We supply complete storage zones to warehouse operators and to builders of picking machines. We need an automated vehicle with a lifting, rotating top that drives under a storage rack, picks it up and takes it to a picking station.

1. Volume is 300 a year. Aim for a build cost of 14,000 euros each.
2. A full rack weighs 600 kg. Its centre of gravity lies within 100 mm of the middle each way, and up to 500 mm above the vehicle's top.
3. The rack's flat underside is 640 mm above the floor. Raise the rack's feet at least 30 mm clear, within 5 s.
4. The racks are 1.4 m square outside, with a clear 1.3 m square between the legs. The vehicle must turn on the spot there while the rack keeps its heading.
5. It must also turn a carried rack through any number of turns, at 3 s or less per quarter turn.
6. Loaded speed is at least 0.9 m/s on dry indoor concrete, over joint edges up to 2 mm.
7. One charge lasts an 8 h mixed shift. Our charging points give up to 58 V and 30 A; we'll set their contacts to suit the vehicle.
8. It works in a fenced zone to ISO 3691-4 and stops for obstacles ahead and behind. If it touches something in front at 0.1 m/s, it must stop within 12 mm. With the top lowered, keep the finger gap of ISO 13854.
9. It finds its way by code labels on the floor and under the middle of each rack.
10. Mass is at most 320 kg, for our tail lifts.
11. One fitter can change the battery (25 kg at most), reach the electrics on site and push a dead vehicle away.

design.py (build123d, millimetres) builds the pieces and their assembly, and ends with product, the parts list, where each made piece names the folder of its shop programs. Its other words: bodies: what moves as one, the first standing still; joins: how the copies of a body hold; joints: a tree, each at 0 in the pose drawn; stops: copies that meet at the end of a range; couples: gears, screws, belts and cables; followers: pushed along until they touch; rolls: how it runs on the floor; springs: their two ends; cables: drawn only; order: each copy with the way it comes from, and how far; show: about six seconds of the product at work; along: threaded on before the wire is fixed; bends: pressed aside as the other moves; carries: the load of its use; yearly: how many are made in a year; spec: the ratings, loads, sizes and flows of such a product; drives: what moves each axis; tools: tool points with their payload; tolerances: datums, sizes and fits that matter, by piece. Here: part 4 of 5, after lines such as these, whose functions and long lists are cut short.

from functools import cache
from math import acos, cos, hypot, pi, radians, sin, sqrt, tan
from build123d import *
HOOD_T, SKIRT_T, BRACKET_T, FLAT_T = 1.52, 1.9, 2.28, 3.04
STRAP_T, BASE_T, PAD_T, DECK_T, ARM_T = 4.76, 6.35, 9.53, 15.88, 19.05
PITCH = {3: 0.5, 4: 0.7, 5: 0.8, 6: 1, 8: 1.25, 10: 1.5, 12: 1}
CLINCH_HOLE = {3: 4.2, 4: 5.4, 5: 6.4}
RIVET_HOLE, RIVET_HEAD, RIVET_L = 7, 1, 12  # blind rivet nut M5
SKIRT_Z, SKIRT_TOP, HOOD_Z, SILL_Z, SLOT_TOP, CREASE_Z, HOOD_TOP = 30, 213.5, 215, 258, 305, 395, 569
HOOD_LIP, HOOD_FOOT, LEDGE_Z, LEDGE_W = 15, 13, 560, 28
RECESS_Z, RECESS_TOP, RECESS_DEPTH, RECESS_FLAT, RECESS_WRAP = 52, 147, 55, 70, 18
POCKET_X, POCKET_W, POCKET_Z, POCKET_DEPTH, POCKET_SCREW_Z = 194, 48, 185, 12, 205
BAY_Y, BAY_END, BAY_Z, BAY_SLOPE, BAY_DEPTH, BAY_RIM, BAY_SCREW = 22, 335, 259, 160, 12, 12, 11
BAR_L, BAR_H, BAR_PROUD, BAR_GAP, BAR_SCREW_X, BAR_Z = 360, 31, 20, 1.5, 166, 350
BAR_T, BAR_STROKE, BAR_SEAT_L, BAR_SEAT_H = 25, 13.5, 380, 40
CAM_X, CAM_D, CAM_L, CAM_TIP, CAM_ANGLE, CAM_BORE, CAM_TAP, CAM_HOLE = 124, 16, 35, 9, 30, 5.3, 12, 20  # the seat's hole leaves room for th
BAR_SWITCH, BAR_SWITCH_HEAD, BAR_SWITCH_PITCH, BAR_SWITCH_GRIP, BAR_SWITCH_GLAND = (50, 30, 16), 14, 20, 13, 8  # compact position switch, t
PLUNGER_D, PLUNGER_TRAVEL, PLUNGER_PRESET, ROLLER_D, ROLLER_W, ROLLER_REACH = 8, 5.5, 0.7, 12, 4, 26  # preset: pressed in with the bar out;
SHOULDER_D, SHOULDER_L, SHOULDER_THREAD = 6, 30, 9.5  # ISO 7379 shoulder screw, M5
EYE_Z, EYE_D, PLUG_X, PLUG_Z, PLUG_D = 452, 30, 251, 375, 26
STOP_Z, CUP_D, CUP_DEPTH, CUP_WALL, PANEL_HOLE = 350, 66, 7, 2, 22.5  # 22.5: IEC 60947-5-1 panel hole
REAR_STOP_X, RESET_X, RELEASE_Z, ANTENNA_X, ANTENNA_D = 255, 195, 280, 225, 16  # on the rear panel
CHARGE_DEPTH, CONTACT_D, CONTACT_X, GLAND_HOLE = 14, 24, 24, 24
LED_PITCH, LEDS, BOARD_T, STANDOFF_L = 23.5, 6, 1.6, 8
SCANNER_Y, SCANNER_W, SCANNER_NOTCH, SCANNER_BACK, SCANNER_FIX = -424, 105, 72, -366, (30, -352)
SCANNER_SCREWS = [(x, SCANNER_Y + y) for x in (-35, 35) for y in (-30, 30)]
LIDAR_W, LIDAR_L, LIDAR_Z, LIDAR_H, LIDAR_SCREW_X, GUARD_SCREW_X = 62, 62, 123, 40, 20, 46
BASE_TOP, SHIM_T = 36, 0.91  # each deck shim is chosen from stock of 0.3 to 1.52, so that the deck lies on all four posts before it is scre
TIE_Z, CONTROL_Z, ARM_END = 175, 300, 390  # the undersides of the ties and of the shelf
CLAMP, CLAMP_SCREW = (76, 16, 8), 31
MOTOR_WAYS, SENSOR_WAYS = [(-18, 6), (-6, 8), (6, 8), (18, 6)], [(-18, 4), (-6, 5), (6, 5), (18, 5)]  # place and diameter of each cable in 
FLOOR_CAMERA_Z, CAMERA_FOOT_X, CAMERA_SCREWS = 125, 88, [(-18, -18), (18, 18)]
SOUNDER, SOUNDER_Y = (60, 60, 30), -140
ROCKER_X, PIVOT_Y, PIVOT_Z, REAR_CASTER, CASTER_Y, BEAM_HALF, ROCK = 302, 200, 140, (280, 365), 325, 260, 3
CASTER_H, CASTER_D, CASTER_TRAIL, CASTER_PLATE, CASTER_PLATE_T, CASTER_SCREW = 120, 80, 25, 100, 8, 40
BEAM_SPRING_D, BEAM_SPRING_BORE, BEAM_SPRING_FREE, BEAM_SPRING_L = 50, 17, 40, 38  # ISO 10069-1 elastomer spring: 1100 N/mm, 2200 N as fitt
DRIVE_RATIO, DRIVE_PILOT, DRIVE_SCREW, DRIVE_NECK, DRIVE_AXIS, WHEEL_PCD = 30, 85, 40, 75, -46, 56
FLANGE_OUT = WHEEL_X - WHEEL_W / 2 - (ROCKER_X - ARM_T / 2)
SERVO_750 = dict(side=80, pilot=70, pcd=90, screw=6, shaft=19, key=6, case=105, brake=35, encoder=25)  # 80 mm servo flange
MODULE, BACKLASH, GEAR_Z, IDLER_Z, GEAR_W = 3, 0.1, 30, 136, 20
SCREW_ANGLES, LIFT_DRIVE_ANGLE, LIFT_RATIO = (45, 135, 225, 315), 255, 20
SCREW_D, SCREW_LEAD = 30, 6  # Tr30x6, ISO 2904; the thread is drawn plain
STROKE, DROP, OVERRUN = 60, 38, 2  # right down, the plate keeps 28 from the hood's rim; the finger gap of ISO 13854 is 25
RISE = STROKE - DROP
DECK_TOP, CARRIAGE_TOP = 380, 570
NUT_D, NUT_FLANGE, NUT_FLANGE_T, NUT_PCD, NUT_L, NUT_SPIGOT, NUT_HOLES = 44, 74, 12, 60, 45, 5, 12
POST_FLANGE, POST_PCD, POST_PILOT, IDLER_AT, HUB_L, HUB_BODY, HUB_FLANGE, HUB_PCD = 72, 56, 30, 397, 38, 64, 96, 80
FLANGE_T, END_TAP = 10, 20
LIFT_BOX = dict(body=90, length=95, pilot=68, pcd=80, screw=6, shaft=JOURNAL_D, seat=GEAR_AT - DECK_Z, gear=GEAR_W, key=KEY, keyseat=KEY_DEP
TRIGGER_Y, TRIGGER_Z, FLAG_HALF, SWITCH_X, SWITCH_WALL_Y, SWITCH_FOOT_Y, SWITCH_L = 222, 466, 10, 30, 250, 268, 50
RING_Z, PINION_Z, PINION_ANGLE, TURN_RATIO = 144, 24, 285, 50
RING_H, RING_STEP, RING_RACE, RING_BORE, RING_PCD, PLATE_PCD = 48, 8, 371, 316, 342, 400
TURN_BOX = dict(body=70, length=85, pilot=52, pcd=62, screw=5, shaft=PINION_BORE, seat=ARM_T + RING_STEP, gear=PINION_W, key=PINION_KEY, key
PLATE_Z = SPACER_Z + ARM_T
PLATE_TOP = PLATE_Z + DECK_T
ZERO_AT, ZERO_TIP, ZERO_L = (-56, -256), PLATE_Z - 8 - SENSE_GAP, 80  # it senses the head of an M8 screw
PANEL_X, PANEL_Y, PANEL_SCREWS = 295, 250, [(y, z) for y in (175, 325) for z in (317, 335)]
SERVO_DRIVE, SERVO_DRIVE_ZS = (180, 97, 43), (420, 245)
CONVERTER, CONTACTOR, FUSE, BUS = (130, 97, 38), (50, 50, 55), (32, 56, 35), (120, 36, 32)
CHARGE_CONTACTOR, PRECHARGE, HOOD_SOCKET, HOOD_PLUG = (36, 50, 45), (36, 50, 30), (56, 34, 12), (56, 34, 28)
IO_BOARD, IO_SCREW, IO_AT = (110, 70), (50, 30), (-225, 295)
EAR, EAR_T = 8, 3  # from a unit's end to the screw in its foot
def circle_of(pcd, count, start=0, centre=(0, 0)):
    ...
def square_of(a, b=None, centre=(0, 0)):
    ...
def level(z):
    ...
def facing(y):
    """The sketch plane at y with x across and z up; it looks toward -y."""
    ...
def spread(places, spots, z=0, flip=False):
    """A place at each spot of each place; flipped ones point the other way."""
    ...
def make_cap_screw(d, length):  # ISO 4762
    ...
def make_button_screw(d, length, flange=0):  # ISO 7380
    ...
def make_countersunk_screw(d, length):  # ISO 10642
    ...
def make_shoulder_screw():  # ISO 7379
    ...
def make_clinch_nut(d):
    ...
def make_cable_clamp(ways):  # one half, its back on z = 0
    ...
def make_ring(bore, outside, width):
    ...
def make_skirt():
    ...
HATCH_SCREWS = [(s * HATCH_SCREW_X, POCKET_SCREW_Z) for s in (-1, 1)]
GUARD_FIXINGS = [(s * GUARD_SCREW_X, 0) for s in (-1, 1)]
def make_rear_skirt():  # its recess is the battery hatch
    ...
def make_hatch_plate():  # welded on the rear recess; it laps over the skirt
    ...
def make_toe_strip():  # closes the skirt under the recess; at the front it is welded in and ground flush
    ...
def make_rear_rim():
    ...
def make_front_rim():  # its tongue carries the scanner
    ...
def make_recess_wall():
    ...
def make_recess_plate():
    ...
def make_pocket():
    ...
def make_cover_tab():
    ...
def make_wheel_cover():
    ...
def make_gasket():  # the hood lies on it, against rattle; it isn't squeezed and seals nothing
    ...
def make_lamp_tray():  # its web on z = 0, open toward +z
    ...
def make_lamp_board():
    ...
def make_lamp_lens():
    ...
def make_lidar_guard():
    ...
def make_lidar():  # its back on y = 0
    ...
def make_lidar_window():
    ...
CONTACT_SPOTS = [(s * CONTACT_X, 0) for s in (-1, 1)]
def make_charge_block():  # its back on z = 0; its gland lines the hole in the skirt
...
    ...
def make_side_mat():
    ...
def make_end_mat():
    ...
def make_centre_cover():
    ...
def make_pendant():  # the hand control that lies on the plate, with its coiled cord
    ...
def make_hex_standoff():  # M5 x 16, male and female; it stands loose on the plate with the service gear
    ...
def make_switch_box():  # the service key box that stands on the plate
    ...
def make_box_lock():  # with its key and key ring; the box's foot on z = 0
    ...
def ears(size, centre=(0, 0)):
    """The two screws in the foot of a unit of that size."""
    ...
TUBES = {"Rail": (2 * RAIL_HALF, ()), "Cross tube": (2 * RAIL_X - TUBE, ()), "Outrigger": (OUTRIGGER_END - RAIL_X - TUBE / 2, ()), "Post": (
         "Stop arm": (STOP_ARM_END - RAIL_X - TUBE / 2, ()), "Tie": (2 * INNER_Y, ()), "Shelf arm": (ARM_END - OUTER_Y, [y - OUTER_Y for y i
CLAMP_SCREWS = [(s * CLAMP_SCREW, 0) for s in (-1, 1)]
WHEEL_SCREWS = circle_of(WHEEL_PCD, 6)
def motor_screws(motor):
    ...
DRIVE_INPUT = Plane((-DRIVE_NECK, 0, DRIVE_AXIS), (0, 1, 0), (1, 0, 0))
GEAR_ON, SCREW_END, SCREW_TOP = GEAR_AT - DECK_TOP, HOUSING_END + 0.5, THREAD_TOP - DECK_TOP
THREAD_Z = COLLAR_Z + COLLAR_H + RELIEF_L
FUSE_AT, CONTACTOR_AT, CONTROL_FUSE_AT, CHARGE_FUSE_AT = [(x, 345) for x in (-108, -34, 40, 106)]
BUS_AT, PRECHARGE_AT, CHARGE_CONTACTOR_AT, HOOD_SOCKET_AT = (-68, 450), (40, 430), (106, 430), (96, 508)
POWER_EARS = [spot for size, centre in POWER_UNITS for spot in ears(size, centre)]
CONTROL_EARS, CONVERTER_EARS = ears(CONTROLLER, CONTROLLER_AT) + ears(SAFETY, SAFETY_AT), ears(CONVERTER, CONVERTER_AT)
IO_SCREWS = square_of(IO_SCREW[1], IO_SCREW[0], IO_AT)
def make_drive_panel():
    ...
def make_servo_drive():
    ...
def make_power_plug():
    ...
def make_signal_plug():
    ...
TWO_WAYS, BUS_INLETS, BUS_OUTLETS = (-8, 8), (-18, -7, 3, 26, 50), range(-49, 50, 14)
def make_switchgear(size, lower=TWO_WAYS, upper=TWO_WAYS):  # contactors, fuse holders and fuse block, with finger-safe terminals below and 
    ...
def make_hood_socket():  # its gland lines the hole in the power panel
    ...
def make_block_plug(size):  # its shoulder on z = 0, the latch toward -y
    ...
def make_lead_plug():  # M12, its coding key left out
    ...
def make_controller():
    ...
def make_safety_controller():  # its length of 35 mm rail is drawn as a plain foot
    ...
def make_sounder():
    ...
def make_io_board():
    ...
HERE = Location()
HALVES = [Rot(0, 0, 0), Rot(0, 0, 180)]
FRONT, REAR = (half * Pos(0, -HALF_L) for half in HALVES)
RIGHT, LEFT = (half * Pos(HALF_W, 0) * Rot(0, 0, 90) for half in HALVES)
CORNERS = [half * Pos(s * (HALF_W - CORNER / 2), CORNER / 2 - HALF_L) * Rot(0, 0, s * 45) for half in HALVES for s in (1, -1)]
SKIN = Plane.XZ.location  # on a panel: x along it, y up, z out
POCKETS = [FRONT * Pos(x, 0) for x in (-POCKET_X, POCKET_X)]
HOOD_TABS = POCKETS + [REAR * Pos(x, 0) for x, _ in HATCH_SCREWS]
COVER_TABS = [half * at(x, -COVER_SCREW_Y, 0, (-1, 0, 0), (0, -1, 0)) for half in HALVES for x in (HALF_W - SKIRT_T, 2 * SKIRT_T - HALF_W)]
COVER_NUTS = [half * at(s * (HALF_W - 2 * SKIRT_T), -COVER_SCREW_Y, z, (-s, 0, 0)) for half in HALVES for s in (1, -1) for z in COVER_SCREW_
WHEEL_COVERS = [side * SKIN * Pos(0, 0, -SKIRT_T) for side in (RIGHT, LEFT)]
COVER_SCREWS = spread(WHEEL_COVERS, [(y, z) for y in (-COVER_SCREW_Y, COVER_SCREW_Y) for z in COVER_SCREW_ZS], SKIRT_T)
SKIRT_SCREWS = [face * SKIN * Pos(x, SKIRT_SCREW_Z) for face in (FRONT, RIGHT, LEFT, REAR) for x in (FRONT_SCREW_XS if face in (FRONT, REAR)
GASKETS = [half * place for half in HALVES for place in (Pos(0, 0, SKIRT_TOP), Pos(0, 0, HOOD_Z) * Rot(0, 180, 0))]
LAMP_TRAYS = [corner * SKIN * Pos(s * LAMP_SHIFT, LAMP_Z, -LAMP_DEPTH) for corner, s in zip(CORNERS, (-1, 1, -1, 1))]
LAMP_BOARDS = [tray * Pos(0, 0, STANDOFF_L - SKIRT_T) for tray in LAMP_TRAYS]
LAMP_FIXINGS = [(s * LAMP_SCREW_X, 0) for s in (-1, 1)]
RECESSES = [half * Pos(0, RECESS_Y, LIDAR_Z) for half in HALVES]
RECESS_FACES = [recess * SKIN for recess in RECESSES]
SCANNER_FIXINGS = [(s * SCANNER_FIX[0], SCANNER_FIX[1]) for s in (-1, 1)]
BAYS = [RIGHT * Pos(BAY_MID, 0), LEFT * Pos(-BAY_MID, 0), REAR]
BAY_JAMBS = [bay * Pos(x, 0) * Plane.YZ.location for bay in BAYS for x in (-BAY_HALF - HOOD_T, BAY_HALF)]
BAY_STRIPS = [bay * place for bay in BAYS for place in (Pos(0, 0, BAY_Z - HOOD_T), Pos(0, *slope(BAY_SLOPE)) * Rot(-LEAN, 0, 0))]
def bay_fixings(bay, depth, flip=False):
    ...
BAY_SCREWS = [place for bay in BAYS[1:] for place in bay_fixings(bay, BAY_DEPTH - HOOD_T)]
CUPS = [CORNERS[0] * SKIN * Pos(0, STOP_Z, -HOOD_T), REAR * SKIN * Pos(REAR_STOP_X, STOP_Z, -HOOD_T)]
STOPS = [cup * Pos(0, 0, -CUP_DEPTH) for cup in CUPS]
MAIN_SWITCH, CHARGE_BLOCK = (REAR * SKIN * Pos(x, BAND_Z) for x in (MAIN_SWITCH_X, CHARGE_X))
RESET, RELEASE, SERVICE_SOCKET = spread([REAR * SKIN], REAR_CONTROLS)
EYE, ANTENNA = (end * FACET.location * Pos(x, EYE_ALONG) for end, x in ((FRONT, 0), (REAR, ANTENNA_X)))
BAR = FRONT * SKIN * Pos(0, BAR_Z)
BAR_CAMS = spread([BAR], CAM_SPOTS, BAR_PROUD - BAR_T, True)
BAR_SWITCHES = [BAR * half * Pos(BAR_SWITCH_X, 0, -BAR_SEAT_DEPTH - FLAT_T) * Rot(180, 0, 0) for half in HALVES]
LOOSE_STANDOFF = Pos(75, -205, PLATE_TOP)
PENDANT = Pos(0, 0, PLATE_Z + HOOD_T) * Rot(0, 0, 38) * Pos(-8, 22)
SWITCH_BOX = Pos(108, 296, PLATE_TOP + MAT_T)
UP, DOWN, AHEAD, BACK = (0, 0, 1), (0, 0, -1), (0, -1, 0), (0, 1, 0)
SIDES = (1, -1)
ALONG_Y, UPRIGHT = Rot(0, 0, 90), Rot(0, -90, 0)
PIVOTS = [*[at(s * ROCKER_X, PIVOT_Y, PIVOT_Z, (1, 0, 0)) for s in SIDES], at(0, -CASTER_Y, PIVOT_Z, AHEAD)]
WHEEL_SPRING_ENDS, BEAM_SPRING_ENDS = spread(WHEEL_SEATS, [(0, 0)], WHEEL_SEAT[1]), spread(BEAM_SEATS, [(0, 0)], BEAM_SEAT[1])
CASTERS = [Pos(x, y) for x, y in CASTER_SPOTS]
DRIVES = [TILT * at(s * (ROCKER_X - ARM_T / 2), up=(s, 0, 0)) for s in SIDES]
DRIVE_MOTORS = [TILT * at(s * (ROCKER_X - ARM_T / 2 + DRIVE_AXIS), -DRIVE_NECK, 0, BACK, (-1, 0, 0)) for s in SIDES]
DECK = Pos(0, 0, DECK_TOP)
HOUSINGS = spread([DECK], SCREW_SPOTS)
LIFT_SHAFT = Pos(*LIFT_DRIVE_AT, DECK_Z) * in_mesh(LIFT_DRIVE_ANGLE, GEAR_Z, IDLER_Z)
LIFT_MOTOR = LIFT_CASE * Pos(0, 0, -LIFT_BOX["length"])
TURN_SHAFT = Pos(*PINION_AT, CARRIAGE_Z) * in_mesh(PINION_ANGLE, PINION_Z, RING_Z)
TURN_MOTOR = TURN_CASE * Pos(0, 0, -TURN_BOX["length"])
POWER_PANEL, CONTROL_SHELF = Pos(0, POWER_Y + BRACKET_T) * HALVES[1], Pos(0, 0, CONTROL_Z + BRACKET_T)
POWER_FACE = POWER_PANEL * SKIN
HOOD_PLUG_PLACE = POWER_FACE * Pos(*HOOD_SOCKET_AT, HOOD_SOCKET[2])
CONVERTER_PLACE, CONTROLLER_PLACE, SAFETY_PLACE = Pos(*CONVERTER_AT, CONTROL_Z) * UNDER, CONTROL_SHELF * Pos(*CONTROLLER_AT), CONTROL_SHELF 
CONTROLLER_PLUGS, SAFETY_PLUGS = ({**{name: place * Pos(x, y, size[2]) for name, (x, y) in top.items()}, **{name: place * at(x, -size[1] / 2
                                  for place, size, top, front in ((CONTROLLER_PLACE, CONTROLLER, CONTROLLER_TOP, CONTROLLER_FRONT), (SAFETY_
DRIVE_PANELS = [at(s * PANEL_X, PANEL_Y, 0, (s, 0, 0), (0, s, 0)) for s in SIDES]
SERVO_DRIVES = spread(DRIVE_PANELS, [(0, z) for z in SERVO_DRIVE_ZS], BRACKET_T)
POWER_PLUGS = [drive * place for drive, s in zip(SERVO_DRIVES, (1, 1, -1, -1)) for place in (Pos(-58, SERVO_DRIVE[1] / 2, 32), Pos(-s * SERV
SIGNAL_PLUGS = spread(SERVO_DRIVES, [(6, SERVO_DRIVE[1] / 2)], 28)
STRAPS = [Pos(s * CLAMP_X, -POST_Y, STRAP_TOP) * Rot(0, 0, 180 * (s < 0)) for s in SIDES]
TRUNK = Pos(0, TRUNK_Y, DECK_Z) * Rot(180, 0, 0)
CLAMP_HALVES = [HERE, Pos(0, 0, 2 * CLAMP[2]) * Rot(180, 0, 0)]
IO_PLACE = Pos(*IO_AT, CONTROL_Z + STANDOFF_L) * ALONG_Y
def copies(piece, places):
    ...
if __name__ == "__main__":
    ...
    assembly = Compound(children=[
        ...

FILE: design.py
        POWER_FACE * Pos(*CONTACTOR_AT) * make_switchgear(CONTACTOR),  # Contactor-1
        POWER_FACE * Pos(*FUSE_AT) * make_switchgear(FUSE),  # Fuse-1
        POWER_FACE * Pos(*CONTROL_FUSE_AT) * make_switchgear(FUSE),  # Control fuse-1
        POWER_FACE * Pos(*CHARGE_FUSE_AT) * make_switchgear(FUSE),  # Charge fuse-1
        POWER_FACE * Pos(*BUS_AT) * make_switchgear(BUS, BUS_INLETS, BUS_OUTLETS),  # Fuse block-1
        POWER_FACE * Pos(*PRECHARGE_AT) * make_switchgear(PRECHARGE),  # Precharge relay-1
        POWER_FACE * Pos(*CHARGE_CONTACTOR_AT) * make_switchgear(CHARGE_CONTACTOR),  # Charge contactor-1
        POWER_FACE * Pos(*HOOD_SOCKET_AT) * make_hood_socket(),  # Hood socket-1
        HOOD_PLUG_PLACE * make_block_plug(HOOD_PLUG),  # Hood plug-1
        CONTROLLER_PLACE * make_controller(),  # Controller-1
        *copies(make_lead_plug(), CONTROLLER_PLUGS.values()),  # Controller plug
        SAFETY_PLACE * make_safety_controller(),  # Safety controller-1
        *copies(make_lead_plug(), SAFETY_PLUGS.values()),  # Safety controller plug
        Pos(0, SOUNDER_Y, BASE_TOP) * make_sounder(),  # Sounder-1
        *copies(make_button_screw(4, 8), spread([POWER_FACE], POWER_EARS, EAR_T) + spread([CONTROL_SHELF], CONTROL_EARS, EAR_T) + spread([CONVERTER_PLACE], ears(CONVERTER), EAR_T) + spread([HERE], ears(SOUNDER, (0, SOUNDER_Y)), BASE_TOP + EAR_T)),  # Unit screw
        *copies(make_ring(3, CLINCH_HOLE[3], STANDOFF_L), spread([HERE], IO_SCREWS, CONTROL_Z)),  # Board standoff
        IO_PLACE * make_io_board(),  # IO board-1
        *copies(make_cap_screw(3, 6), spread([IO_PLACE], square_of(*IO_SCREW), BOARD_T)),  # Board screw
        *copies(make_drive_panel(), DRIVE_PANELS),  # Drive panel
        *copies(make_button_screw(5, 8), spread(DRIVE_PANELS, [(y - PANEL_Y, z) for y, z in PANEL_SCREWS], BRACKET_T)),  # Panel screw
        *copies(make_servo_drive(), SERVO_DRIVES),  # Servo drive
        *copies(make_power_plug(), POWER_PLUGS),  # Drive power plug
        *copies(make_signal_plug(), SIGNAL_PLUGS),  # Drive signal plug
        *copies(make_button_screw(4, 8), spread(SERVO_DRIVES, ears(SERVO_DRIVE), EAR_T)),  # Servo drive screw
        *copies(make_cable_clamp(MOTOR_WAYS), [strap * half for strap in STRAPS for half in CLAMP_HALVES]),  # Motor cable clamp
        *copies(make_cable_clamp(SENSOR_WAYS), [TRUNK * half for half in CLAMP_HALVES]),  # Sensor cable clamp
        *copies(make_cap_screw(4, 20), spread(STRAPS, CLAMP_SCREWS, 2 * CLAMP[2])),  # Strap screw
        *copies(make_cap_screw(4, 25), spread([TRUNK], CLAMP_SCREWS, 2 * CLAMP[2])),  # Trunk screw
        HALVES[0] * make_skirt(),  # Skirt-1
        HALVES[1] * make_rear_skirt(),  # Rear skirt-1
        HALVES[1] * make_hatch_plate(),  # Hatch plate-1
        *copies(make_clinch_nut(5), spread([REAR * SKIN], HATCH_SCREWS, -SKIRT_T, True)),  # Hatch nut
        *copies(make_button_screw(5, 25), spread([REAR * SKIN], HATCH_SCREWS, SKIRT_T)),  # Hatch screw
        *copies(make_toe_strip(), HALVES),  # Toe strip
        Pos(0, 0, SKIRT_TOP - SKIRT_T) * make_front_rim(),  # Front rim-1
        HALVES[1] * Pos(0, 0, SKIRT_TOP - SKIRT_T) * make_rear_rim(),  # Rear rim-1
        *copies(make_recess_wall(), HALVES),  # Recess wall
        *copies(make_recess_plate(), [half * Pos(0, 0, z) for half in HALVES for z in (RECESS_Z - SKIRT_T, RECESS_TOP)]),  # Recess plate
        *copies(make_pocket(), POCKETS),  # Pocket
        *copies(make_cover_tab(), COVER_TABS),  # Cover tab
        *copies(make_lamp_tray(), LAMP_TRAYS),  # Lamp tray
        *copies(make_clinch_nut(4), COVER_NUTS),  # Cover nut
        *copies(make_clinch_nut(4), spread(RECESS_FACES, GUARD_FIXINGS, -SKIRT_T, True)),  # Recess nut
        *copies(make_clinch_nut(4), spread([CHARGE_BLOCK], GUARD_FIXINGS, -SKIRT_T, True)),  # Charge block nut
        *copies(make_clinch_nut(5), spread([HERE], SCANNER_FIXINGS, SKIRT_TOP - SKIRT_T, True)),  # Rim nut
        *copies(make_ring(3, CLINCH_HOLE[3], STANDOFF_L), spread(LAMP_TRAYS, LAMP_FIXINGS, -SKIRT_T)),  # Lamp standoff
        *copies(make_lamp_board(), LAMP_BOARDS),  # Lamp board
        *copies(make_lamp_lens(), spread(LAMP_BOARDS, [(0, 0)], BOARD_T)),  # Lamp lens
        *copies(make_cap_screw(3, 12), spread(LAMP_BOARDS, LAMP_FIXINGS, BOARD_T + 5)),  # Lamp screw
        *copies(make_gasket(), GASKETS),  # Seam gasket
        *copies(make_button_screw(5, 10), SKIRT_SCREWS),  # Skirt screw
        *copies(make_wheel_cover(), WHEEL_COVERS),  # Wheel cover
        *copies(make_button_screw(4, 8), COVER_SCREWS),  # Cover screw
        *copies(make_lidar(), RECESSES),  # Low scanner
        *copies(make_lidar_window(), spread(RECESSES, [(0, -LIDAR_L / 2 - 2)], -LIDAR_H / 2 - 4)),  # Low scanner window
        *copies(make_button_screw(4, 8), spread(RECESS_FACES, [(s * LIDAR_SCREW_X, 0) for s in (-1, 1)], -SKIRT_T, True)),  # Low scanner screw
        *copies(make_lidar_guard(), RECESSES),  # Low scanner guard
        *copies(make_button_screw(4, 8), spread(RECESS_FACES, GUARD_FIXINGS, HOOD_T)),  # Guard screw
        CHARGE_BLOCK * make_charge_block(),  # Charge block-1
        *copies(make_charge_contact(), spread([CHARGE_BLOCK], CONTACT_SPOTS, CHARGE_DEPTH - 6)),  # Charge contact
        *copies(make_cap_screw(4, 12), spread([CHARGE_BLOCK], GUARD_FIXINGS, 5)),  # Charge block screw
        Pos(0, 0, SKIRT_TOP) * make_scanner_plate(),  # Scanner plate-1
        HERE * make_scanner_cover(),  # Scanner cover-1
        HERE * make_scanner(),  # Safety scanner-1
        Pos(0, SCANNER_Y, SILL_Z + 1) * make_scanner_window(),  # Safety scanner window-1
        *copies(make_button_screw(4, 8), spread([HERE], SCANNER_SCREWS, SKIRT_TOP, True)),  # Scanner screw
        *copies(make_button_screw(5, 10), spread([HERE], SCANNER_FIXINGS, SCANNER_Z)),  # Scanner plate screw
        FRONT * make_front_panel(),  # Front panel-1
        REAR * make_rear_panel(),  # Rear panel-1
        RIGHT * make_right_panel(),  # Right panel-1
        LEFT * make_left_panel(),  # Left panel-1
        CORNERS[0] * make_stop_corner(),  # Stop corner-1
        CORNERS[1] * make_front_corner(),  # Front corner-1
        *copies(make_rear_corner(), CORNERS[2:]),  # Rear corner
        *copies(make_sill(), [Pos(0, 0, (SILL_Z + HOOD_Z) / 2) * Rot(0, turn, 0) for turn in (0, 180)]),  # Sill
        Pos(0, 0, SILL_Z - HOOD_T) * make_slot_floor(),  # Slot floor-1
        HERE * make_slot_wall(),  # Slot wall-1
        Pos(0, 0, SLOT_TOP) * make_slot_ceiling(),  # Slot ceiling-1
        *copies(make_ledge(), spread(HALVES, [(0, 0)], LEDGE_Z)),  # Ledge
        *copies(make_clinch_nut(4), spread(HALVES, LEDGE_SCREWS, LEDGE_Z - HOOD_T, True)),  # Ledge nut
        *copies(make_hood_tab(), HOOD_TABS),  # Hood tab
        *copies(make_bay_jamb(), BAY_JAMBS),  # Bay jamb
        *copies(make_bay_strip(), BAY_STRIPS),  # Bay strip
        *copies(make_bay_frame(), BAYS),  # Bay frame
        *copies(make_button_cup(), CUPS),  # Button cup
        *copies(make_clinch_nut(5), spread([pocket * SKIN for pocket in POCKETS], [(0, POCKET_SCREW_Z)], -TAB_DEPTH - HOOD_T, True)),  # Tab nut
        *copies(make_clinch_nut(4), [place for bay in BAYS for place in bay_fixings(bay, BAY_DEPTH + HOOD_T, True)]),  # Bay nut
        *copies(make_button_screw(5, 8), spread([pocket * SKIN for pocket in POCKETS], [(0, POCKET_SCREW_Z)], -POCKET_DEPTH)),  # Hood screw
        *copies(make_bay_cover(), BAYS[1:]),  # Bay cover
        *copies(make_button_screw(4, 8), BAY_SCREWS),  # Bay screw
        BAR * make_bar_seat(),  # Bar seat-1
        *copies(make_bar_strut(), [Pos(x, STRUT_FRONT, STRUT_Z) * ALONG_Y for x, _ in STRUT_SCREWS]),  # Bar strut
        *copies(make_button_screw(6, 20, 13.6), spread([BAR], STRUT_ENDS, -BAR_SEAT_DEPTH)),  # Strut end screw
        *copies(make_ring(10.5, 20, 2), spread([DECK], STRUT_SCREWS)),  # Strut washer
        *copies(make_cap_screw(10, 40), spread([DECK], STRUT_SCREWS, 2)),  # Strut screw
        BAR * Pos(0, 0, -BAR_SEAT_DEPTH) * make_bar_pad(),  # Bar pad-1
        BAR * Pos(0, 0, BAR_PROUD - BAR_T) * make_bar(),  # Buffer bar-1
        *copies(make_shoulder_screw(), spread([BAR], BAR_SCREWS, BAR_PROUD - BAR_BORE_DEPTH)),  # Bar screw
        *copies(make_bar_cam(), BAR_CAMS),  # Bar cam
        *copies(make_cap_screw(5, 45), spread(BAR_CAMS, [(0, 0)], CAM_L)),  # Bar cam screw
        *copies(make_bar_switch(), BAR_SWITCHES),  # Bar switch
        *copies(make_bar_switch_plunger(), spread(BAR_SWITCHES, [(-PLUNGER_PRESET, 0)])),  # Bar switch plunger
        *copies(make_cap_screw(4, 16), spread(BAR_SWITCHES, BAR_SWITCH_HOLES, BAR_SWITCH_GRIP)),  # Bar switch screw
        *copies(make_stop_button(), STOPS),  # Stop button
        *copies(make_ring(22, 60, 1), STOPS),  # Stop legend
        *copies(make_contact_block(CUP_WALL), STOPS),  # Stop contact block
        RESET * make_reset_button(),  # Reset button-1
        RESET * make_contact_block(HOOD_T),  # Reset contact block-1
        RELEASE * make_release_key(),  # Brake release switch-1
        RELEASE * make_contact_block(HOOD_T),  # Brake release contact block-1
        SERVICE_SOCKET * make_service_socket(),  # Service socket-1
        SERVICE_SOCKET * Pos(0, 0, -HOOD_T) * make_panel_nut(22),  # Service socket nut-1
        MAIN_SWITCH * make_main_knob(),  # Main switch knob-1
        MAIN_SWITCH * make_main_switch(),  # Main switch-1
        EYE * make_eye(),  # Front camera-1
        EYE * Pos(0, 0, -HOOD_T) * make_panel_nut(EYE_D),  # Front camera nut-1
        ANTENNA * make_antenna(),  # Antenna-1
        ANTENNA * Pos(0, 0, -HOOD_T) * make_panel_nut(ANTENNA_D),  # Antenna nut-1
        FRONT * SKIN * Pos(PLUG_X, PLUG_Z) * make_blanking_plug(),  # Blanking plug-1
        Pos(0, 0, PLATE_Z) * make_rack_plate(),  # Rack plate-1
        *copies(make_countersunk_screw(8, 50), spread([HERE], PLATE_SCREWS, PLATE_TOP)),  # Plate screw
        *copies(make_side_mat(), spread(HALVES, [(0, 0)], PLATE_TOP)),  # Side mat
        *copies(make_end_mat(), spread(HALVES, [(0, 0)], PLATE_TOP)),  # End mat
        Pos(0, 0, PLATE_Z) * make_centre_cover(),  # Centre cover-1
        *copies(make_button_screw(4, 8), spread([HERE], DISC_SCREWS, PLATE_Z + HOOD_T)),  # Centre cover screw
        PENDANT * make_pendant(),  # Pendant-1
        SWITCH_BOX * make_switch_box(),  # Key box-1
        SWITCH_BOX * make_box_lock(),  # Key box lock-1
        LOOSE_STANDOFF * make_hex_standoff(),  # Hex standoff-1
    ])

# ---------------------------------------------------------------- product
ORANGE, BLACK, GREY, ZINC = "#e68414 paint", "#1e1e20 paint", "dark grey paint", "zinc steel"
SHEET, STEEL, C45, GALVANISED, ALUMINIUM = "steel DC01", "mild steel S235", "steel C45", "galvanised steel DX51D", "aluminium 6061-T6"


def made(material, finish, *names):
    return {name: {"folder": name.lower().replace(" ", "_"), "material": material, "finish": finish} for name in names}


def standard(size, *names, **more):
    return {name: {"bought": size, **more} for name in names}


def bought(name, finish, grams, material="aluminium", **more):
    return {"bought": name, "finish": finish, "grams": grams, "material": material, **more}


def threads(d, spots, plane, depth, male=False, pitch=None):
    return [{"male": male, "d": d, "pitch": pitch or PITCH[d], "from": plane.from_local_coords((x, y, 0)), "to": plane.from_local_coords((x, y, depth))} for x, y in spots]


def motor_threads(motor, plane):
    return threads(motor["screw"], motor_screws(motor), plane, 14)


def planetary(name, title, box, grams):
    return {name: bought(title, "dark grey paint", grams[0], threads=threads(box["screw"], circle_of(box["pcd"], 4, 45), Plane.XY, -14) + motor_threads(box["motor"], level(-box["length"]))),
            f"{name} output": bought(title, "steel", grams[1], "steel", threads=threads(box["tap"], [(0, 0)], level(box["seat"] + box["gear"] - 0.5), -END_TAP)),
            f"{name} input": bought(title, "steel", grams[2], "steel")}


def servo(name, title, grams):
    return {f"{name} {part}": bought(title, finish, g, "steel") for part, finish, g in zip(("stator", "rotor", "brake", "encoder"), (BLACK, "steel", GREY, "black plastic"), grams)}


def n(name, first=1, last=None):
    """The copies of a piece from first to last."""
    return [f"{name}-{k}" for k in range(first, (last or first) + 1)]


def of(name, k, each=1):
    """The k-th set (from 0) of each copies."""
    return n(name, k * each + 1, (k + 1) * each)


def one(*names):
    return [f"{name}-1" for name in names]


def put(names, way=UP, travel=700, **more):
    return {"put": names, "from": way, "travel": travel, **more}


def led(names, *moves):
    """A step with several straight moves, from the place outward."""
    return {"put": names, "path": moves}


def group(name, steps, way=UP, travel=700, path=None):
    return [{"group": name, "steps": steps}, led([f"@{name}"], *path) if path else put([f"@{name}"], way, travel)]


def out(place, sign=1):
    """The direction of a place's z."""
    return [round(sign * v, 6) for v in place.z_axis.direction]


def fit(name, places, first=1, sign=1, travel=30):
    """Steps that bring copies in along their own z, those of one direction together."""
    ways = {}
    for k, place in enumerate(places, first):
        ways.setdefault(tuple(out(place, sign)), []).append(f"{name}-{k}")
    return [put(names, way, travel) for way, names in ways.items()]


def clinched(host, nut, places, first, way=UP, travel=700, path=None):
    """A piece gets its clinch nuts or standoffs on the press while it is loose, and is then put in place."""
    return group(host.lower(), [put([host]), *fit(nut, places, first)], way, travel, path)


def joined(how, firsts, seconds):
    """Each of firsts to its share of seconds."""
    return [[a, seconds[k * len(seconds) // len(firsts)], how] for k, a in enumerate(firsts)]


CASTER = "twin-wheel swivel caster 80 mm, polyurethane, 300 kg, ball raceways"
DRIVE_GEARBOX = "right-angle bevel planetary gearbox 30:1, 160 N m, flange output on taper roller bearings with lip seal"
SLEWING = "slewing ring, four-point ball bearing 316 x 438 x 48, sealed, 144 outer teeth module 3"
SAFETY_SCANNER, LOW_SCANNER = "safety laser scanner 24 V 4 W, 3 m field", "small safety laser scanner 24 V 3 W, 2 m field"
SERVO_DRIVER = "servo drive 48 V 25 A, 60 A peak, CAN, STO, brake output, with its plugs"
STOP_BUTTON, RESET_BUTTON = "emergency stop button 22 mm, 40 mm mushroom, two NC contacts", "flush push button 22 mm, one NO contact"
MAIN_SWITCH_NAME = "main switch, two-pole rotary isolator 60 V 63 A, central fixing 22 mm"
CHARGE, FRONT_CAMERA = "charging contact block 58 V 30 A with blocking diode", "panel camera M30, 24 V 2 W, with its nut"

RELEASE_SWITCH, HOOD_CONNECTOR = "key switch 22 mm, 24 V 3 A, two NO and two NC contacts", "keyed hybrid connector 24 V: 20 poles, Ethernet and coaxial"
BATTERY_NAME = "LiFePO4 battery 48 V 45 Ah, 100 A peak, with protection board (BMS), thermistor, CAN port and keyed plug"
CONTROLLER_NAME = "navigation controller 24 V 20 W with inertial sensor, CAN, Ethernet and a WLAN antenna port, with its plugs"
SAFETY_NAME = "safety controller 24 V 9 W with speed monitor and fused outputs, with its plugs"
BAR_SWITCH_NAME = f"safety limit switch 24 V, IEC 60947-5-1, with its lead: sprung roller plunger, {PLUNGER_TRAVEL} mm travel, two NC contacts that open at 1.5 mm and are forced open at 2.5 mm"
PIVOT_BEARING = "spherical plain bearing GE 20 C, 20 x 35 x 16, PTFE-lined"

pieces = {
    **made(SHEET, ORANGE, "Skirt", "Rear skirt", "Hatch plate", "Toe strip", "Front rim", "Rear rim", "Recess wall", "Recess plate", "Pocket", "Cover tab", "Lamp tray", "Wheel cover", "Low scanner guard", "Scanner plate", "Scanner cover", "Front panel", "Rear panel", "Right panel",
           "Left panel", "Stop corner", "Front corner", "Rear corner", "Sill", "Slot floor", "Slot wall", "Slot ceiling", "Ledge", "Hood tab", "Bay jamb", "Bay strip", "Bay frame", "Bay cover"),
    **made(STEEL, ORANGE, "Button cup", "Bar seat"),
    **made("structural steel S355", GREY, "Base plate", "Pivot pin"),
    **made(STEEL, GREY, *TUBES, "Post cap", "Harness strap", "End lug", "Side lug", "Seat pad", "Battery tray", "Rocker", "Caster beam", "Caster pad", "Wheel spring seat", "Beam spring seat"),
    **made("spring steel", ZINC, "Wheel spring"),
    **made(STEEL, ZINC, "Bearing seat", "End washer", "Pinion washer"),
    **made(GALVANISED, ZINC, "Wheel guard", "Camera bridge", "Camera tray", "Switch bracket", "Trigger plate", "Control shelf", "Deck shim"),
    **made(SHEET, BLACK, "Centre cover", "Drive panel", "Power panel"),
    **made(C45, "blackened steel", "Lift screw", "Guide rod", "Screw housing", "Idler post", "Idler sleeve", "Idler hub", "Idler gear", "Bar cam"),
    **made(C45, "steel", "Lift gear", "Pinion"),
    **made("cast iron", GREY, "Wheel hub"),
    **made("phosphor bronze", "bronze", "Lift nut", "Guide bush"),
    **made(ALUMINIUM, BLACK, "Lift deck", "Carriage", "Turntable spacer", "Rack plate"),
    **made(ALUMINIUM, "#1c5c9c paint", "Buffer bar"),
    **made(ALUMINIUM, "aluminium", "Bar strut"),
    **made("rubber NBR", "black rubber", "Side mat", "End mat", "Stop pad", "Seam gasket"),
    **made("foam", "black foam", "Bar pad", "Rocker buffer"),
    **made("FR4", "green", "Lamp board", "IO board"),
    # Screws go in with medium thread lock; those of the lamps go in dry, as it would craze the acrylic.
    **standard("ISO4762 M3x6", "Board screw"), **standard("ISO4762 M3x12", "Lamp screw"), **standard("ISO4762 M4x12", "Charge block screw"), **standard("ISO4762 M4x20", "Strap screw"), **standard("ISO4762 M4x25", "Trunk screw"),
    **standard("ISO4762 M5x20", "Pinion screw", "Turn motor screw"), **standard("ISO4762 M5x30", "Turn gearbox screw"), **standard("ISO4762 M5x45", "Bar cam screw"), **standard("ISO4762 M4x16", "Bar switch screw"),
    **standard("ISO4762 M6x20", "Motor screw", "Flange screw"), **standard("ISO4762 M6x25", "Idler screw", "Lift gearbox screw"),
    **standard("ISO4762 M8x12", "Zero target screw"), **standard("ISO4762 M8x16", "Caster screw"), **standard("ISO4762 M8x20", "Seat screw", "End screw"), **standard("ISO4762 M8x25", "Wheel screw", "Deck screw"),
    **standard("ISO4762 M8x30", "Gearbox screw"), **standard("ISO4762 M8x45", "Ring screw"), **standard("ISO10642 M8x50", "Plate screw"),
    **standard("ISO4762 M10x40", "Strut screw"), **standard("ISO7089 M10", "Strut washer"),
    **standard("ISO7380 M4x8", "Low scanner screw", "Scanner screw", "Centre cover screw", "Camera screw", "Unit screw"),
    **standard("ISO7380 M4x8", "Cover screw", "Guard screw", "Bay screw", "Servo drive screw", finish=ZINC), **standard("ISO7380 M5x8", "Hood screw", finish=ZINC),
    **standard("ISO7380 M5x8", "Wheel guard screw", "Camera mount screw", "Battery screw", "Panel screw"), **standard("ISO7380 M5x16", "Shelf screw"), **standard("ISO7380 M5x25", "Hatch screw"),
    **standard("ISO7380 M5x10", "Scanner plate screw", "Bracket screw"), **standard("ISO7380 M5x10", "Skirt screw", finish="blackened steel"),
    **standard("CLINCH M4", "Cover nut", "Recess nut", "Bay nut", "Unit nut", "Ledge nut", "Charge block nut"), **standard("CLINCH M5", "Rim nut", "Hatch nut", "Tab nut", "Tray nut", "Panel nut"), **standard("STANDOFF M3x8", "Lamp standoff", "Board standoff"),
    **standard("ISO2338 6x16", "Seat dowel", "Ring dowel"), **standard("ISO4035 M12x1", "Switch nut"),
    **standard("BEARING 6004", "Screw bearing outer ring", "Screw bearing inner ring"),
    **standard("BEARING 6005", "Idler bearing outer ring", "Idler bearing inner ring"),
    "Pivot bearing outer ring": bought(PIVOT_BEARING, "steel", 32, "steel"), "Pivot bearing inner ring": bought(PIVOT_BEARING, "steel", 34, "steel"),
    "Carriage screw": bought("flanged button head screw ISO 7380-2 M6x30", "blackened steel", 7, "steel", threads=threads(6, [(0, 0)], Plane.XY, -30, True)),
    "Thrust bearing housing washer": bought("thrust ball bearing 51105", "steel", 20, "steel"), "Thrust bearing shaft washer": bought("thrust ball bearing 51105", "steel", 38, "steel"),
    "Gear key": bought("parallel key DIN 6885 A 8x7x18", "steel", 7, "steel"), "Pinion key": bought("parallel key DIN 6885 A 5x5x25", "steel", 5, "steel"),
    "Rivet nut": bought("blind rivet nut M5, flat head, for a 7 mm hole and a wall to 3 mm", ZINC, 2, "steel", threads=threads(5, [(0, 0)], level(-5), 5 - RIVET_L)),
    "Bar screw": bought("shoulder screw ISO 7379 6x30, M5", "blackened steel", 10, "steel", threads=threads(5, [(0, 0)], level(-SHOULDER_L), -SHOULDER_THREAD, True)),
    "Bar switch": bought(BAR_SWITCH_NAME, "#c02830 paint", 110, "zinc"), "Bar switch plunger": bought(BAR_SWITCH_NAME, "steel", 12, "steel"),
    "Strut end screw": bought("flanged button head screw ISO 7380-2 M6x20", "blackened steel", 6, "steel", threads=threads(6, [(0, 0)], Plane.XY, -20, True)),
    "Beam spring": bought(f"elastomer spring ISO 10069-1, {BEAM_SPRING_D} x {BEAM_SPRING_BORE}, free length {BEAM_SPRING_FREE}, polyurethane 90 Shore A, 1100 N/mm", "#c8a028 plastic", 85, "polyurethane rubber"),
    "Motor cable clamp": bought("half of a four-way cable clamp, 6 and 8 mm", "black plastic", 9, "PA6"), "Sensor cable clamp": bought("half of a four-way cable clamp, 4 and 5 mm", "black plastic", 9, "PA6"),
    "Caster plate": bought(CASTER, ZINC, 800, "steel"), "Caster fork": bought(CASTER, ZINC, 500, "steel"), "Caster wheel": bought(CASTER, "#5a2c20 plastic", 600, "polyurethane"),
    "Tyre": bought("tread ring 200/50-170 for bonding, polyurethane 93 Shore A", "#5a2c20 plastic", 540, "polyurethane"),
    "Drive gearbox": bought(DRIVE_GEARBOX, GREY, 3000, threads=threads(8, square_of(DRIVE_SCREW), Plane.XY, -16) + motor_threads(SERVO_750, DRIVE_INPUT)),
    "Drive gearbox output": bought(DRIVE_GEARBOX, "steel", 2200, "steel", threads=threads(8, WHEEL_SCREWS, level(FLANGE_OUT), -18)),
    "Drive gearbox input": bought(DRIVE_GEARBOX, "steel", 200, "steel"),
    **planetary("Lift gearbox", "planetary gearbox 20:1, size 90, 110 N m", LIFT_BOX, (2400, 900, 200)),
    **planetary("Turn gearbox", "planetary gearbox 50:1, size 70, 45 N m, 80 N m peak", TURN_BOX, (1100, 450, 150)),
    **servo("Servo motor", "servo motor 48 V 750 W, 2.4 N m, 3000 rpm, IP65, with 24 V spring brake 4 N m and encoder", (1900, 700, 650, 150)),
    **servo("Turn motor", "servo motor 48 V 400 W, 1.27 N m, 3000 rpm, IP65, with 24 V spring brake 1.5 N m and encoder", (950, 350, 350, 100)),
    "Slewing bearing inner ring": bought(SLEWING, "blackened steel", 9000, "steel"),
    "Slewing bearing geared ring": bought(SLEWING, "blackened steel", 10500, "steel", threads=threads(8, PLATE_SCREWS, level(RING_H), -20)),
    "Limit switch": bought("inductive limit switch M12x1, 24 V, 4 mm range", "nickel", 30, "brass", threads=threads(12, [(0, 0)], level(-2), 2 - SWITCH_L, True)),
    "Zero switch": bought("inductive home switch M12x1 long, 24 V, 4 mm range", "nickel", 45, "brass", threads=threads(12, [(0, 0)], level(-2), 2 - ZERO_L, True)),
    "Code camera": bought("code reading camera 24 V 3 W with ring light", BLACK, 180, threads=threads(4, CAMERA_SCREWS, Plane.XY, 9)),
    "Safety scanner": bought(SAFETY_SCANNER, BLACK, 550, threads=threads(4, SCANNER_SCREWS, level(SCANNER_Z), 9)), "Safety scanner window": bought(SAFETY_SCANNER, "black plastic", 120, "PC"),
    "Low scanner": bought(LOW_SCANNER, "aluminium", 170, threads=threads(4, [(s * LIDAR_SCREW_X, 0) for s in (-1, 1)], facing(0), 9)), "Low scanner window": bought(LOW_SCANNER, "black plastic", 40, "PC"),
    "Front camera": bought(FRONT_CAMERA, "black plastic", 50, threads=threads(EYE_D, [(0, 0)], Plane.XY, -36, True, 1.5)),
    "Front camera nut": bought("panel nut M30x1.5", "black plastic", 5, "PA6", threads=threads(EYE_D, [(0, 0)], Plane.XY, -5, False, 1.5)),
    "Antenna": bought("WLAN puck antenna, M16 stud", "black plastic", 45, "ABS", threads=threads(ANTENNA_D, [(0, 0)], Plane.XY, -14, True, 1.5)),
    "Antenna nut": bought("panel nut M16x1.5", "black plastic", 2, "PA6", threads=threads(ANTENNA_D, [(0, 0)], Plane.XY, -5, False, 1.5)),
    "Blanking plug": bought("snap-in blanking plug for a 26 mm hole", "black plastic", 2, "PA6"),
    "Lamp lens": bought("LED lens strip, six collimators at 23.5 mm", "#3cf070 plastic", 20, "acrylic"),
    "Stop button": bought(STOP_BUTTON, "#c02830 plastic", 30, "PA6"), "Stop legend": bought(STOP_BUTTON, "#e8b81c plastic", 3, "PA6"), "Stop contact block": bought(STOP_BUTTON, "black plastic", 45, "PA6"),
    "Reset button": bought(RESET_BUTTON, "#2858b0 plastic", 15, "PA6"), "Reset contact block": bought(RESET_BUTTON, "black plastic", 30, "PA6"),
    "Brake release switch": bought(RELEASE_SWITCH, "nickel", 45, "zinc"), "Brake release contact block": bought(RELEASE_SWITCH, "black plastic", 45, "PA6"),
    "Service socket": bought("keyed panel socket 24 V 5 A, M22, with cap", "black plastic", 20, "PA6", threads=threads(22, [(0, 0)], Plane.XY, -30, True, 1.5)),
    "Service socket nut": bought("panel nut M22x1.5", "black plastic", 3, "PA6", threads=threads(22, [(0, 0)], Plane.XY, -5, False, 1.5)),
    "Hood socket": bought(HOOD_CONNECTOR, "black plastic", 50, "PA6"), "Hood plug": bought(HOOD_CONNECTOR, "black plastic", 70, "PA6"),
    "Main switch knob": bought(MAIN_SWITCH_NAME, "black plastic", 60, "PA6"), "Main switch": bought(MAIN_SWITCH_NAME, "black plastic", 260, "PA6"),
    "Charge block": bought(CHARGE, "black plastic", 220, "PA6"), "Charge contact": bought(CHARGE, "copper", 28, "copper"),
    "Battery": bought(BATTERY_NAME, "#24364e paint", 24000, "steel"), "Battery plug": bought(BATTERY_NAME, "grey plastic", 110, "PA6"),
    "Converter": bought("DC-DC converter 48 V to 24 V, 240 W", "aluminium", 650), "Contactor": bought("contactor 48 V 100 A, 24 V coil with suppressor, mirror contact", "black plastic", 400, "PA6"),
    "Fuse": bought("fuse 63 A 58 V in its holder", "black plastic", 90, "PA6"), "Control fuse": bought("fuse 10 A 58 V in its holder", "black plastic", 80, "PA6"),
    "Charge fuse": bought("fuse 40 A 58 V in its holder", "black plastic", 85, "PA6"), "Charge contactor": bought("contactor 58 V 50 A, 24 V coil with suppressor", "black plastic", 150, "PA6"),
    "Precharge relay": bought("precharge relay 58 V 10 A, 24 V coil, with its 22 ohm pulse resistor", "black plastic", 110, "PA6"),
    "Fuse block": bought("two-pole distribution terminal block 100 A with four fuses 30 A 58 V", "grey plastic", 280, "PA6"),
    "Controller": bought(CONTROLLER_NAME, BLACK, 1200), "Controller plug": bought(CONTROLLER_NAME, "black plastic", 10, "PA6"),
    "Safety controller": bought(SAFETY_NAME, "yellow plastic", 520, "PA6"), "Safety controller plug": bought(SAFETY_NAME, "black plastic", 10, "PA6"),
    "Sounder": bought("speaker, warning sounder 24 V 3 W", "black plastic", 110, "ABS"),
    "Servo drive": bought(SERVO_DRIVER, "#2c2c30 paint", 800), "Drive power plug": bought(SERVO_DRIVER, "#6fae78 plastic", 15, "PA6"), "Drive signal plug": bought(SERVO_DRIVER, "black plastic", 25, "ABS"),
    "Pendant": bought("hand pendant with coiled cord", "#2a2e34 plastic", 450, "ABS", prop=True), "Key box": bought("service key box", "black plastic", 400, "ABS", prop=True),
    "Key box lock": bought("service key box", "nickel", 60, "zinc", prop=True), "Hex standoff": bought("hexagon standoff M5 x 16, male and female", "nickel", 7, "brass", prop=True),
}
pieces["Lift screw"]["threads"] = threads(SCREW_D, [(0, 0)], level(THREAD_Z), SCREW_TOP - THREAD_Z, True, SCREW_LEAD)
pieces["Carriage"]["threads"] = threads(12, [ZERO_AT], Plane.XY, ARM_T)
pieces["Lift nut"]["threads"] = threads(SCREW_D, [(0, 0)], level(-NUT_L), NUT_L + NUT_SPIGOT, False, SCREW_LEAD)

NAMES = ("right", "left")
ROCKING = ("right rocker", "left rocker", "caster beam")
CASTER_ON = ("right rocker", "left rocker", "caster beam", "caster beam")


def caster_fixed(k):
    return [*of("Caster pad", k), *of("Caster plate", k), *of("Caster screw", k, 4)]


def pivot_moving(k):
    return [*of("Pivot pin", k), *of("Pivot bearing inner ring", k, 2)]


def motor_fixed(k):
    return [*of("Servo motor stator", k), *of("Servo motor brake", k), *of("Servo motor encoder", k)]


def end_fixing(first, last=None):
    return n("End washer", first, last) + n("End screw", first, last)


bodies = {
    "chassis": one("Base plate"),
    **{f"{side} rocker": [*of("Rocker", k), *of("Wheel spring seat", k), *pivot_moving(k), *caster_fixed(k), *of("Drive gearbox", k), *of("Gearbox screw", k, 4), *motor_fixed(k), *of("Motor screw", k, 4)] for k, side in enumerate(NAMES)},
    "caster beam": [*one("Caster beam"), *n("Beam spring seat", 3, 4), *pivot_moving(2), *caster_fixed(2), *caster_fixed(3)],
    "buffer bar": [*one("Buffer bar"), *n("Bar cam", 1, 2), *n("Bar cam screw", 1, 2)],
    **{f"{side} bar switch": of("Bar switch plunger", k) for k, side in enumerate(NAMES)},
    **{f"swivel {k + 1}": of("Caster fork", k) for k in range(4)},
    **{f"caster wheel {k + 1}": of("Caster wheel", k) for k in range(4)},
    **{f"{side} wheel": [*of("Drive gearbox output", k), *of("Wheel hub", k), *of("Tyre", k), *of("Wheel screw", k, 6)] for k, side in enumerate(NAMES)},
    **{f"{side} rotor": [*of("Servo motor rotor", k), *of("Drive gearbox input", k)] for k, side in enumerate(NAMES)},
    **{f"screw {k + 1}": [*of("Lift screw", k), *of("Lift gear", k), *of("Gear key", k), *of("Thrust bearing shaft washer", k), *of("Screw bearing inner ring", k), *end_fixing(k + 1)] for k in range(4)},
    "idler": [*one("Idler hub", "Idler gear"), *n("Idler bearing outer ring", 1, 2), *n("Idler screw", 1, 4)],
    "lift pinion": [*one("Lift gearbox output"), *n("Lift gear", 5), *n("Gear key", 5), *end_fixing(5)],
    "lift rotor": [*n("Servo motor rotor", 3), *one("Lift gearbox input")],
    "carriage": [*one("Carriage", "Trigger plate", "Zero switch", "Camera tray", "Turn gearbox", "Turn motor stator", "Turn motor brake", "Turn motor encoder", "Slewing bearing inner ring"), *n("Lift nut", 1, 4), *n("Guide rod", 1, 2),
                 *end_fixing(7, 10), *n("Carriage screw", 1, 16), *n("Turn gearbox screw", 1, 4), *n("Bracket screw", 3, 4), *n("Switch nut", 5), *n("Code camera", 2), *n("Camera screw", 3, 4), *n("Camera mount screw", 3, 4), *n("Turn motor screw", 1, 4), *n("Ring screw", 1, 8), *n("Ring dowel", 1, 2)],
    "turn pinion": one("Turn gearbox output", "Pinion", "Pinion key", "Pinion washer", "Pinion screw"),
    "turn rotor": one("Turn motor rotor", "Turn gearbox input"),
    "turntable": [*one("Rack plate", "Slewing bearing geared ring", "Turntable spacer", "Zero target screw", "Centre cover", "Pendant", "Key box", "Key box lock", "Hex standoff"), *n("Plate screw", 1, 8), *n("Side mat", 1, 2), *n("End mat", 1, 2), *n("Centre cover screw", 1, 4)],
}


def hinge(name, on, place, axis=None, **more):
    return {"name": name, "type": "hinge", "on": on, "moves": name, "at": place.position, "axis": axis or out(place), **more}


joints = [
    *[hinge(name, "chassis", pivot, range=[-ROCK, ROCK], holds_by="load") for name, pivot in zip(ROCKING, PIVOTS)],
    {"name": "buffer bar", "type": "slide", "on": "chassis", "moves": "buffer bar", "at": BAR.position, "axis": BACK, "range": [0, BAR_STROKE], "holds_by": "load"},
    *[{"name": f"{side} bar switch", "type": "slide", "on": "chassis", "moves": f"{side} bar switch", "at": (switch * PLUNGER_AXIS.location).position, "axis": (-s, 0, 0), "range": [-PLUNGER_PRESET, PLUNGER_TRAVEL - PLUNGER_PRESET]}
      for side, s, switch in zip(NAMES, SIDES, BAR_SWITCHES)],
    *[hinge(f"swivel {k + 1}", CASTER_ON[k], caster * Pos(0, 0, 94)) for k, caster in enumerate(CASTERS)],
    *[hinge(f"caster wheel {k + 1}", f"swivel {k + 1}", caster * Pos(0, CASTER_TRAIL, CASTER_D / 2), (1, 0, 0)) for k, caster in enumerate(CASTERS)],
    *[hinge(f"{side} wheel", f"{side} rocker", drive, (1, 0, 0)) for side, drive in zip(NAMES, DRIVES)],
    *[hinge(f"{side} rotor", f"{side} rocker", motor) for side, motor in zip(NAMES, DRIVE_MOTORS)],
    {"name": "lift", "type": "slide", "on": "chassis", "moves": "carriage", "at": (0, 0, DECK_TOP), "axis": UP, "range": [-DROP - OVERRUN, RISE + OVERRUN]},
    *[hinge(f"screw {k + 1}", "chassis", housing) for k, housing in enumerate(HOUSINGS)],
    hinge("idler", "chassis", Pos(0, 0, IDLER_AT + HUB_L / 2)), hinge("lift pinion", "chassis", LIFT_SHAFT), hinge("lift rotor", "chassis", LIFT_MOTOR),
    hinge("turntable", "carriage", Pos(0, 0, CARRIAGE_TOP + RING_H / 2)), hinge("turn pinion", "carriage", TURN_SHAFT), hinge("turn rotor", "carriage", TURN_MOTOR),
]

couples = [
    *[{"follows": f"{side} rotor", "drive": f"{side} wheel", "ratio": s * DRIVE_RATIO, "between": [*of("Drive gearbox input", k), *of("Drive gearbox output", k)], "unit": True} for k, (side, s) in enumerate(zip(NAMES, SIDES))],
    *[{"follows": f"screw {k + 1}", "drive": "lift", "ratio": -360 / SCREW_LEAD, "between": [*of("Lift screw", k), *of("Lift nut", k)]} for k in range(4)],
    {"follows": "idler", "drive": "screw 1", "ratio": -GEAR_Z / IDLER_Z, "between": one("Idler gear", "Lift gear")},
    *[{"follows": name, "drive": "idler", "ratio": -IDLER_Z / GEAR_Z, "between": [f"Lift gear-{k}", "Idler gear-1"]} for k, name in enumerate(("screw 2", "screw 3", "screw 4", "lift pinion"), 2)],
    {"follows": "lift rotor", "drive": "lift pinion", "ratio": LIFT_RATIO, "between": one("Lift gearbox input", "Lift gearbox output"), "unit": True},
    {"follows": "turn pinion", "drive": "turntable", "ratio": -RING_Z / PINION_Z, "between": one("Pinion", "Slewing bearing geared ring")},
    {"follows": "turn rotor", "drive": "turn pinion", "ratio": TURN_RATIO, "between": one("Turn gearbox input", "Turn gearbox output"), "unit": True},
]

followers = [{"joint": f"{side} bar switch", "between": [*of("Bar switch plunger", k), *of("Bar cam", k)], "toward": -1} for k, side in enumerate(NAMES)]

stops = [
    *[{"joint": ROCKING[k], "at": turn, "between": [f"Rocker-{k + 1}", f"Stop pad-{2 * k + pad_no}"]} for k in range(2) for turn, pad_no in ((ROCK, 1), (-ROCK, 2))],
    {"joint": "caster beam", "at": -ROCK, "between": ["Beam spring seat-3", "Beam spring seat-1"]}, {"joint": "caster beam", "at": ROCK, "between": ["Beam spring seat-4", "Beam spring seat-2"]},
    {"joint": "buffer bar", "at": 0, "between": one("Buffer bar", "Bar screw")},
    {"joint": "lift", "at": RISE + OVERRUN, "between": ["End washer-7", "Guide bush-1"]}, {"joint": "lift", "at": -DROP - OVERRUN, "between": ["Guide rod-1", "Guide bush-1"]},
]

springs = [
    *[{"copy": f"Wheel spring-{k + 1}", "from": [ROCKING[k], WHEEL_SPRING_ENDS[k].position], "to": ["chassis", WHEEL_SPRING_ENDS[k + 2].position]} for k in range(2)],
    *[{"copy": f"Beam spring-{k + 1}", "from": ["chassis", BEAM_SPRING_ENDS[k].position], "to": ["caster beam", BEAM_SPRING_ENDS[k + 2].position]} for k in range(2)],
]
bends = [*[[f"Rocker buffer-{k}", f"Rocker-{k}"] for k in (1, 2)], one("Bar pad", "Buffer bar")]

# MIG welds on the chassis, rockers and beam; TIG welds on the sheet metal, ground flush outside
HOOD_RING = ["Front panel-1", "Stop corner-1", "Right panel-1", "Rear corner-2", "Rear panel-1", "Rear corner-1", "Left panel-1", "Front corner-1"]
SIDE_PANELS, RIMS, SKIRTS = one("Right panel", "Left panel"), one("Front rim", "Rear rim"), one("Skirt", "Rear skirt")
joins = [
    *joined("weld", n("Rail", 1, 2) + n("Cross tube", 1, 4) + n("Outrigger", 1, 2) + n("End lug", 1, 2) + n("Side lug", 1, 4), one("Base plate")),
    *[[tube, rail, "weld"] for tube in n("Cross tube", 1, 4) for rail in n("Rail", 1, 2)], *joined("weld", n("Cross tube", 1, 4), ["Seat pad-3", "Battery tray-1"]),
    *joined("weld", n("Outrigger", 1, 2), n("Rail", 1, 2)), *joined("weld", n("Post", 1, 4), n("Rail", 1, 2)), *joined("weld", n("Post", 1, 4), n("Tie", 1, 2)),
    *joined("weld", n("Stop arm", 1, 2), n("Tie", 1, 2)), *joined("weld", n("Stop arm", 3, 4), ["Post-1", "Post-3"]), *joined("weld", n("Seat pad", 1, 2), n("Outrigger", 1, 2)),
    *joined("weld", n("Wheel spring seat", 1, 4), n("Rocker", 1, 2) + n("Stop arm", 3, 4)), *joined("weld", n("Beam spring seat", 1, 4), n("Rail", 1, 2) + one("Caster beam") * 2), [*one("Bar seat", "Front panel"), "weld"],
    *joined("weld", n("Post cap", 1, 4), n("Post", 1, 4)), *joined("weld", n("Shelf arm", 1, 2), ["Post-2", "Post-4"]), *joined("weld", n("Harness strap", 1, 2), ["Post-1", "Post-3"]),
    *joined("weld", n("Caster pad", 1, 4), ["Rocker-1", "Rocker-2", "Caster beam-1", "Caster beam-1"]), *joined("weld", n("Pivot pin", 1, 3), ["Rocker-1", "Rocker-2", "Caster beam-1"]),
    *[join for name in ("Cover tab", "Lamp tray") for join in joined("weld", n(name, 1, 4), SKIRTS)], *joined("weld", one("Toe strip") + n("Recess plate", 2) + n("Pocket", 1, 2), one("Skirt")), ["Hatch plate-1", "Recess plate-4", "weld"],
    *joined("weld", RIMS, SKIRTS), *joined("weld", ["Recess plate-1", "Recess plate-3"], n("Toe strip", 1, 2)), *joined("weld", n("Recess plate", 1, 4), n("Recess wall", 1, 2)), [*one("Scanner cover", "Scanner plate"), "weld"],
    *[[a, b, "weld"] for a, b in zip(HOOD_RING, HOOD_RING[1:] + HOOD_RING[:1])],
    *[["Slot ceiling-1", name, "weld"] for name in one("Front panel", "Slot wall") + SIDE_PANELS], *[["Slot floor-1", name, "weld"] for name in one("Slot wall") + n("Sill", 1, 2) + SIDE_PANELS],
    *joined("weld", n("Sill", 1, 2), SIDE_PANELS), *[[ledge, panel, "weld"] for ledge, end in zip(n("Ledge", 1, 2), one("Front panel", "Rear panel")) for panel in (end, *SIDE_PANELS)],
    *joined("weld", n("Hood tab", 1, 4), ["Sill-2", "Sill-1", "Rear panel-1", "Rear panel-1"]), *joined("weld", n("Button cup", 1, 2), one("Stop corner", "Rear panel")),
    *[join for name in ("Bay jamb", "Bay strip") for on in (SIDE_PANELS + one("Rear panel"), n("Bay frame", 1, 3)) for join in joined("weld", n(name, 1, 6), on)],
    # Clinch nuts and standoffs hold by the sheet that flows into their groove, not by interference
    *joined("press", n("Cover nut", 1, 8), n("Cover tab", 1, 4)), *joined("press", n("Recess nut", 1, 4), n("Recess wall", 1, 2)), *joined("press", n("Rim nut", 1, 2), one("Front rim")),
    *joined("press", n("Lamp standoff", 1, 8), n("Lamp tray", 1, 4)), *joined("press", n("Tab nut", 1, 2), n("Hood tab", 1, 2)), *joined("press", n("Bay nut", 1, 12), n("Bay frame", 1, 3)),
    *joined("press", n("Ledge nut", 1, 8), n("Ledge", 1, 2)), *joined("press", n("Hatch nut", 1, 2) + n("Charge block nut", 1, 2), one("Rear skirt")),
    *joined("press", n("Board standoff", 1, 4), one("Control shelf")), *joined("press", n("Seat dowel", 1, 6), n("Seat pad", 1, 3)),
    *joined("press", n("Tray nut", 1, 2), one("Battery tray")), *joined("press", n("Unit nut", 1, 16), one("Power panel")), *joined("press", n("Unit nut", 17, 22) + n("Panel nut", 1, 8), one("Control shelf")),
    *joined("press", n("Unit nut", 23, 30), n("Drive panel", 1, 2)),
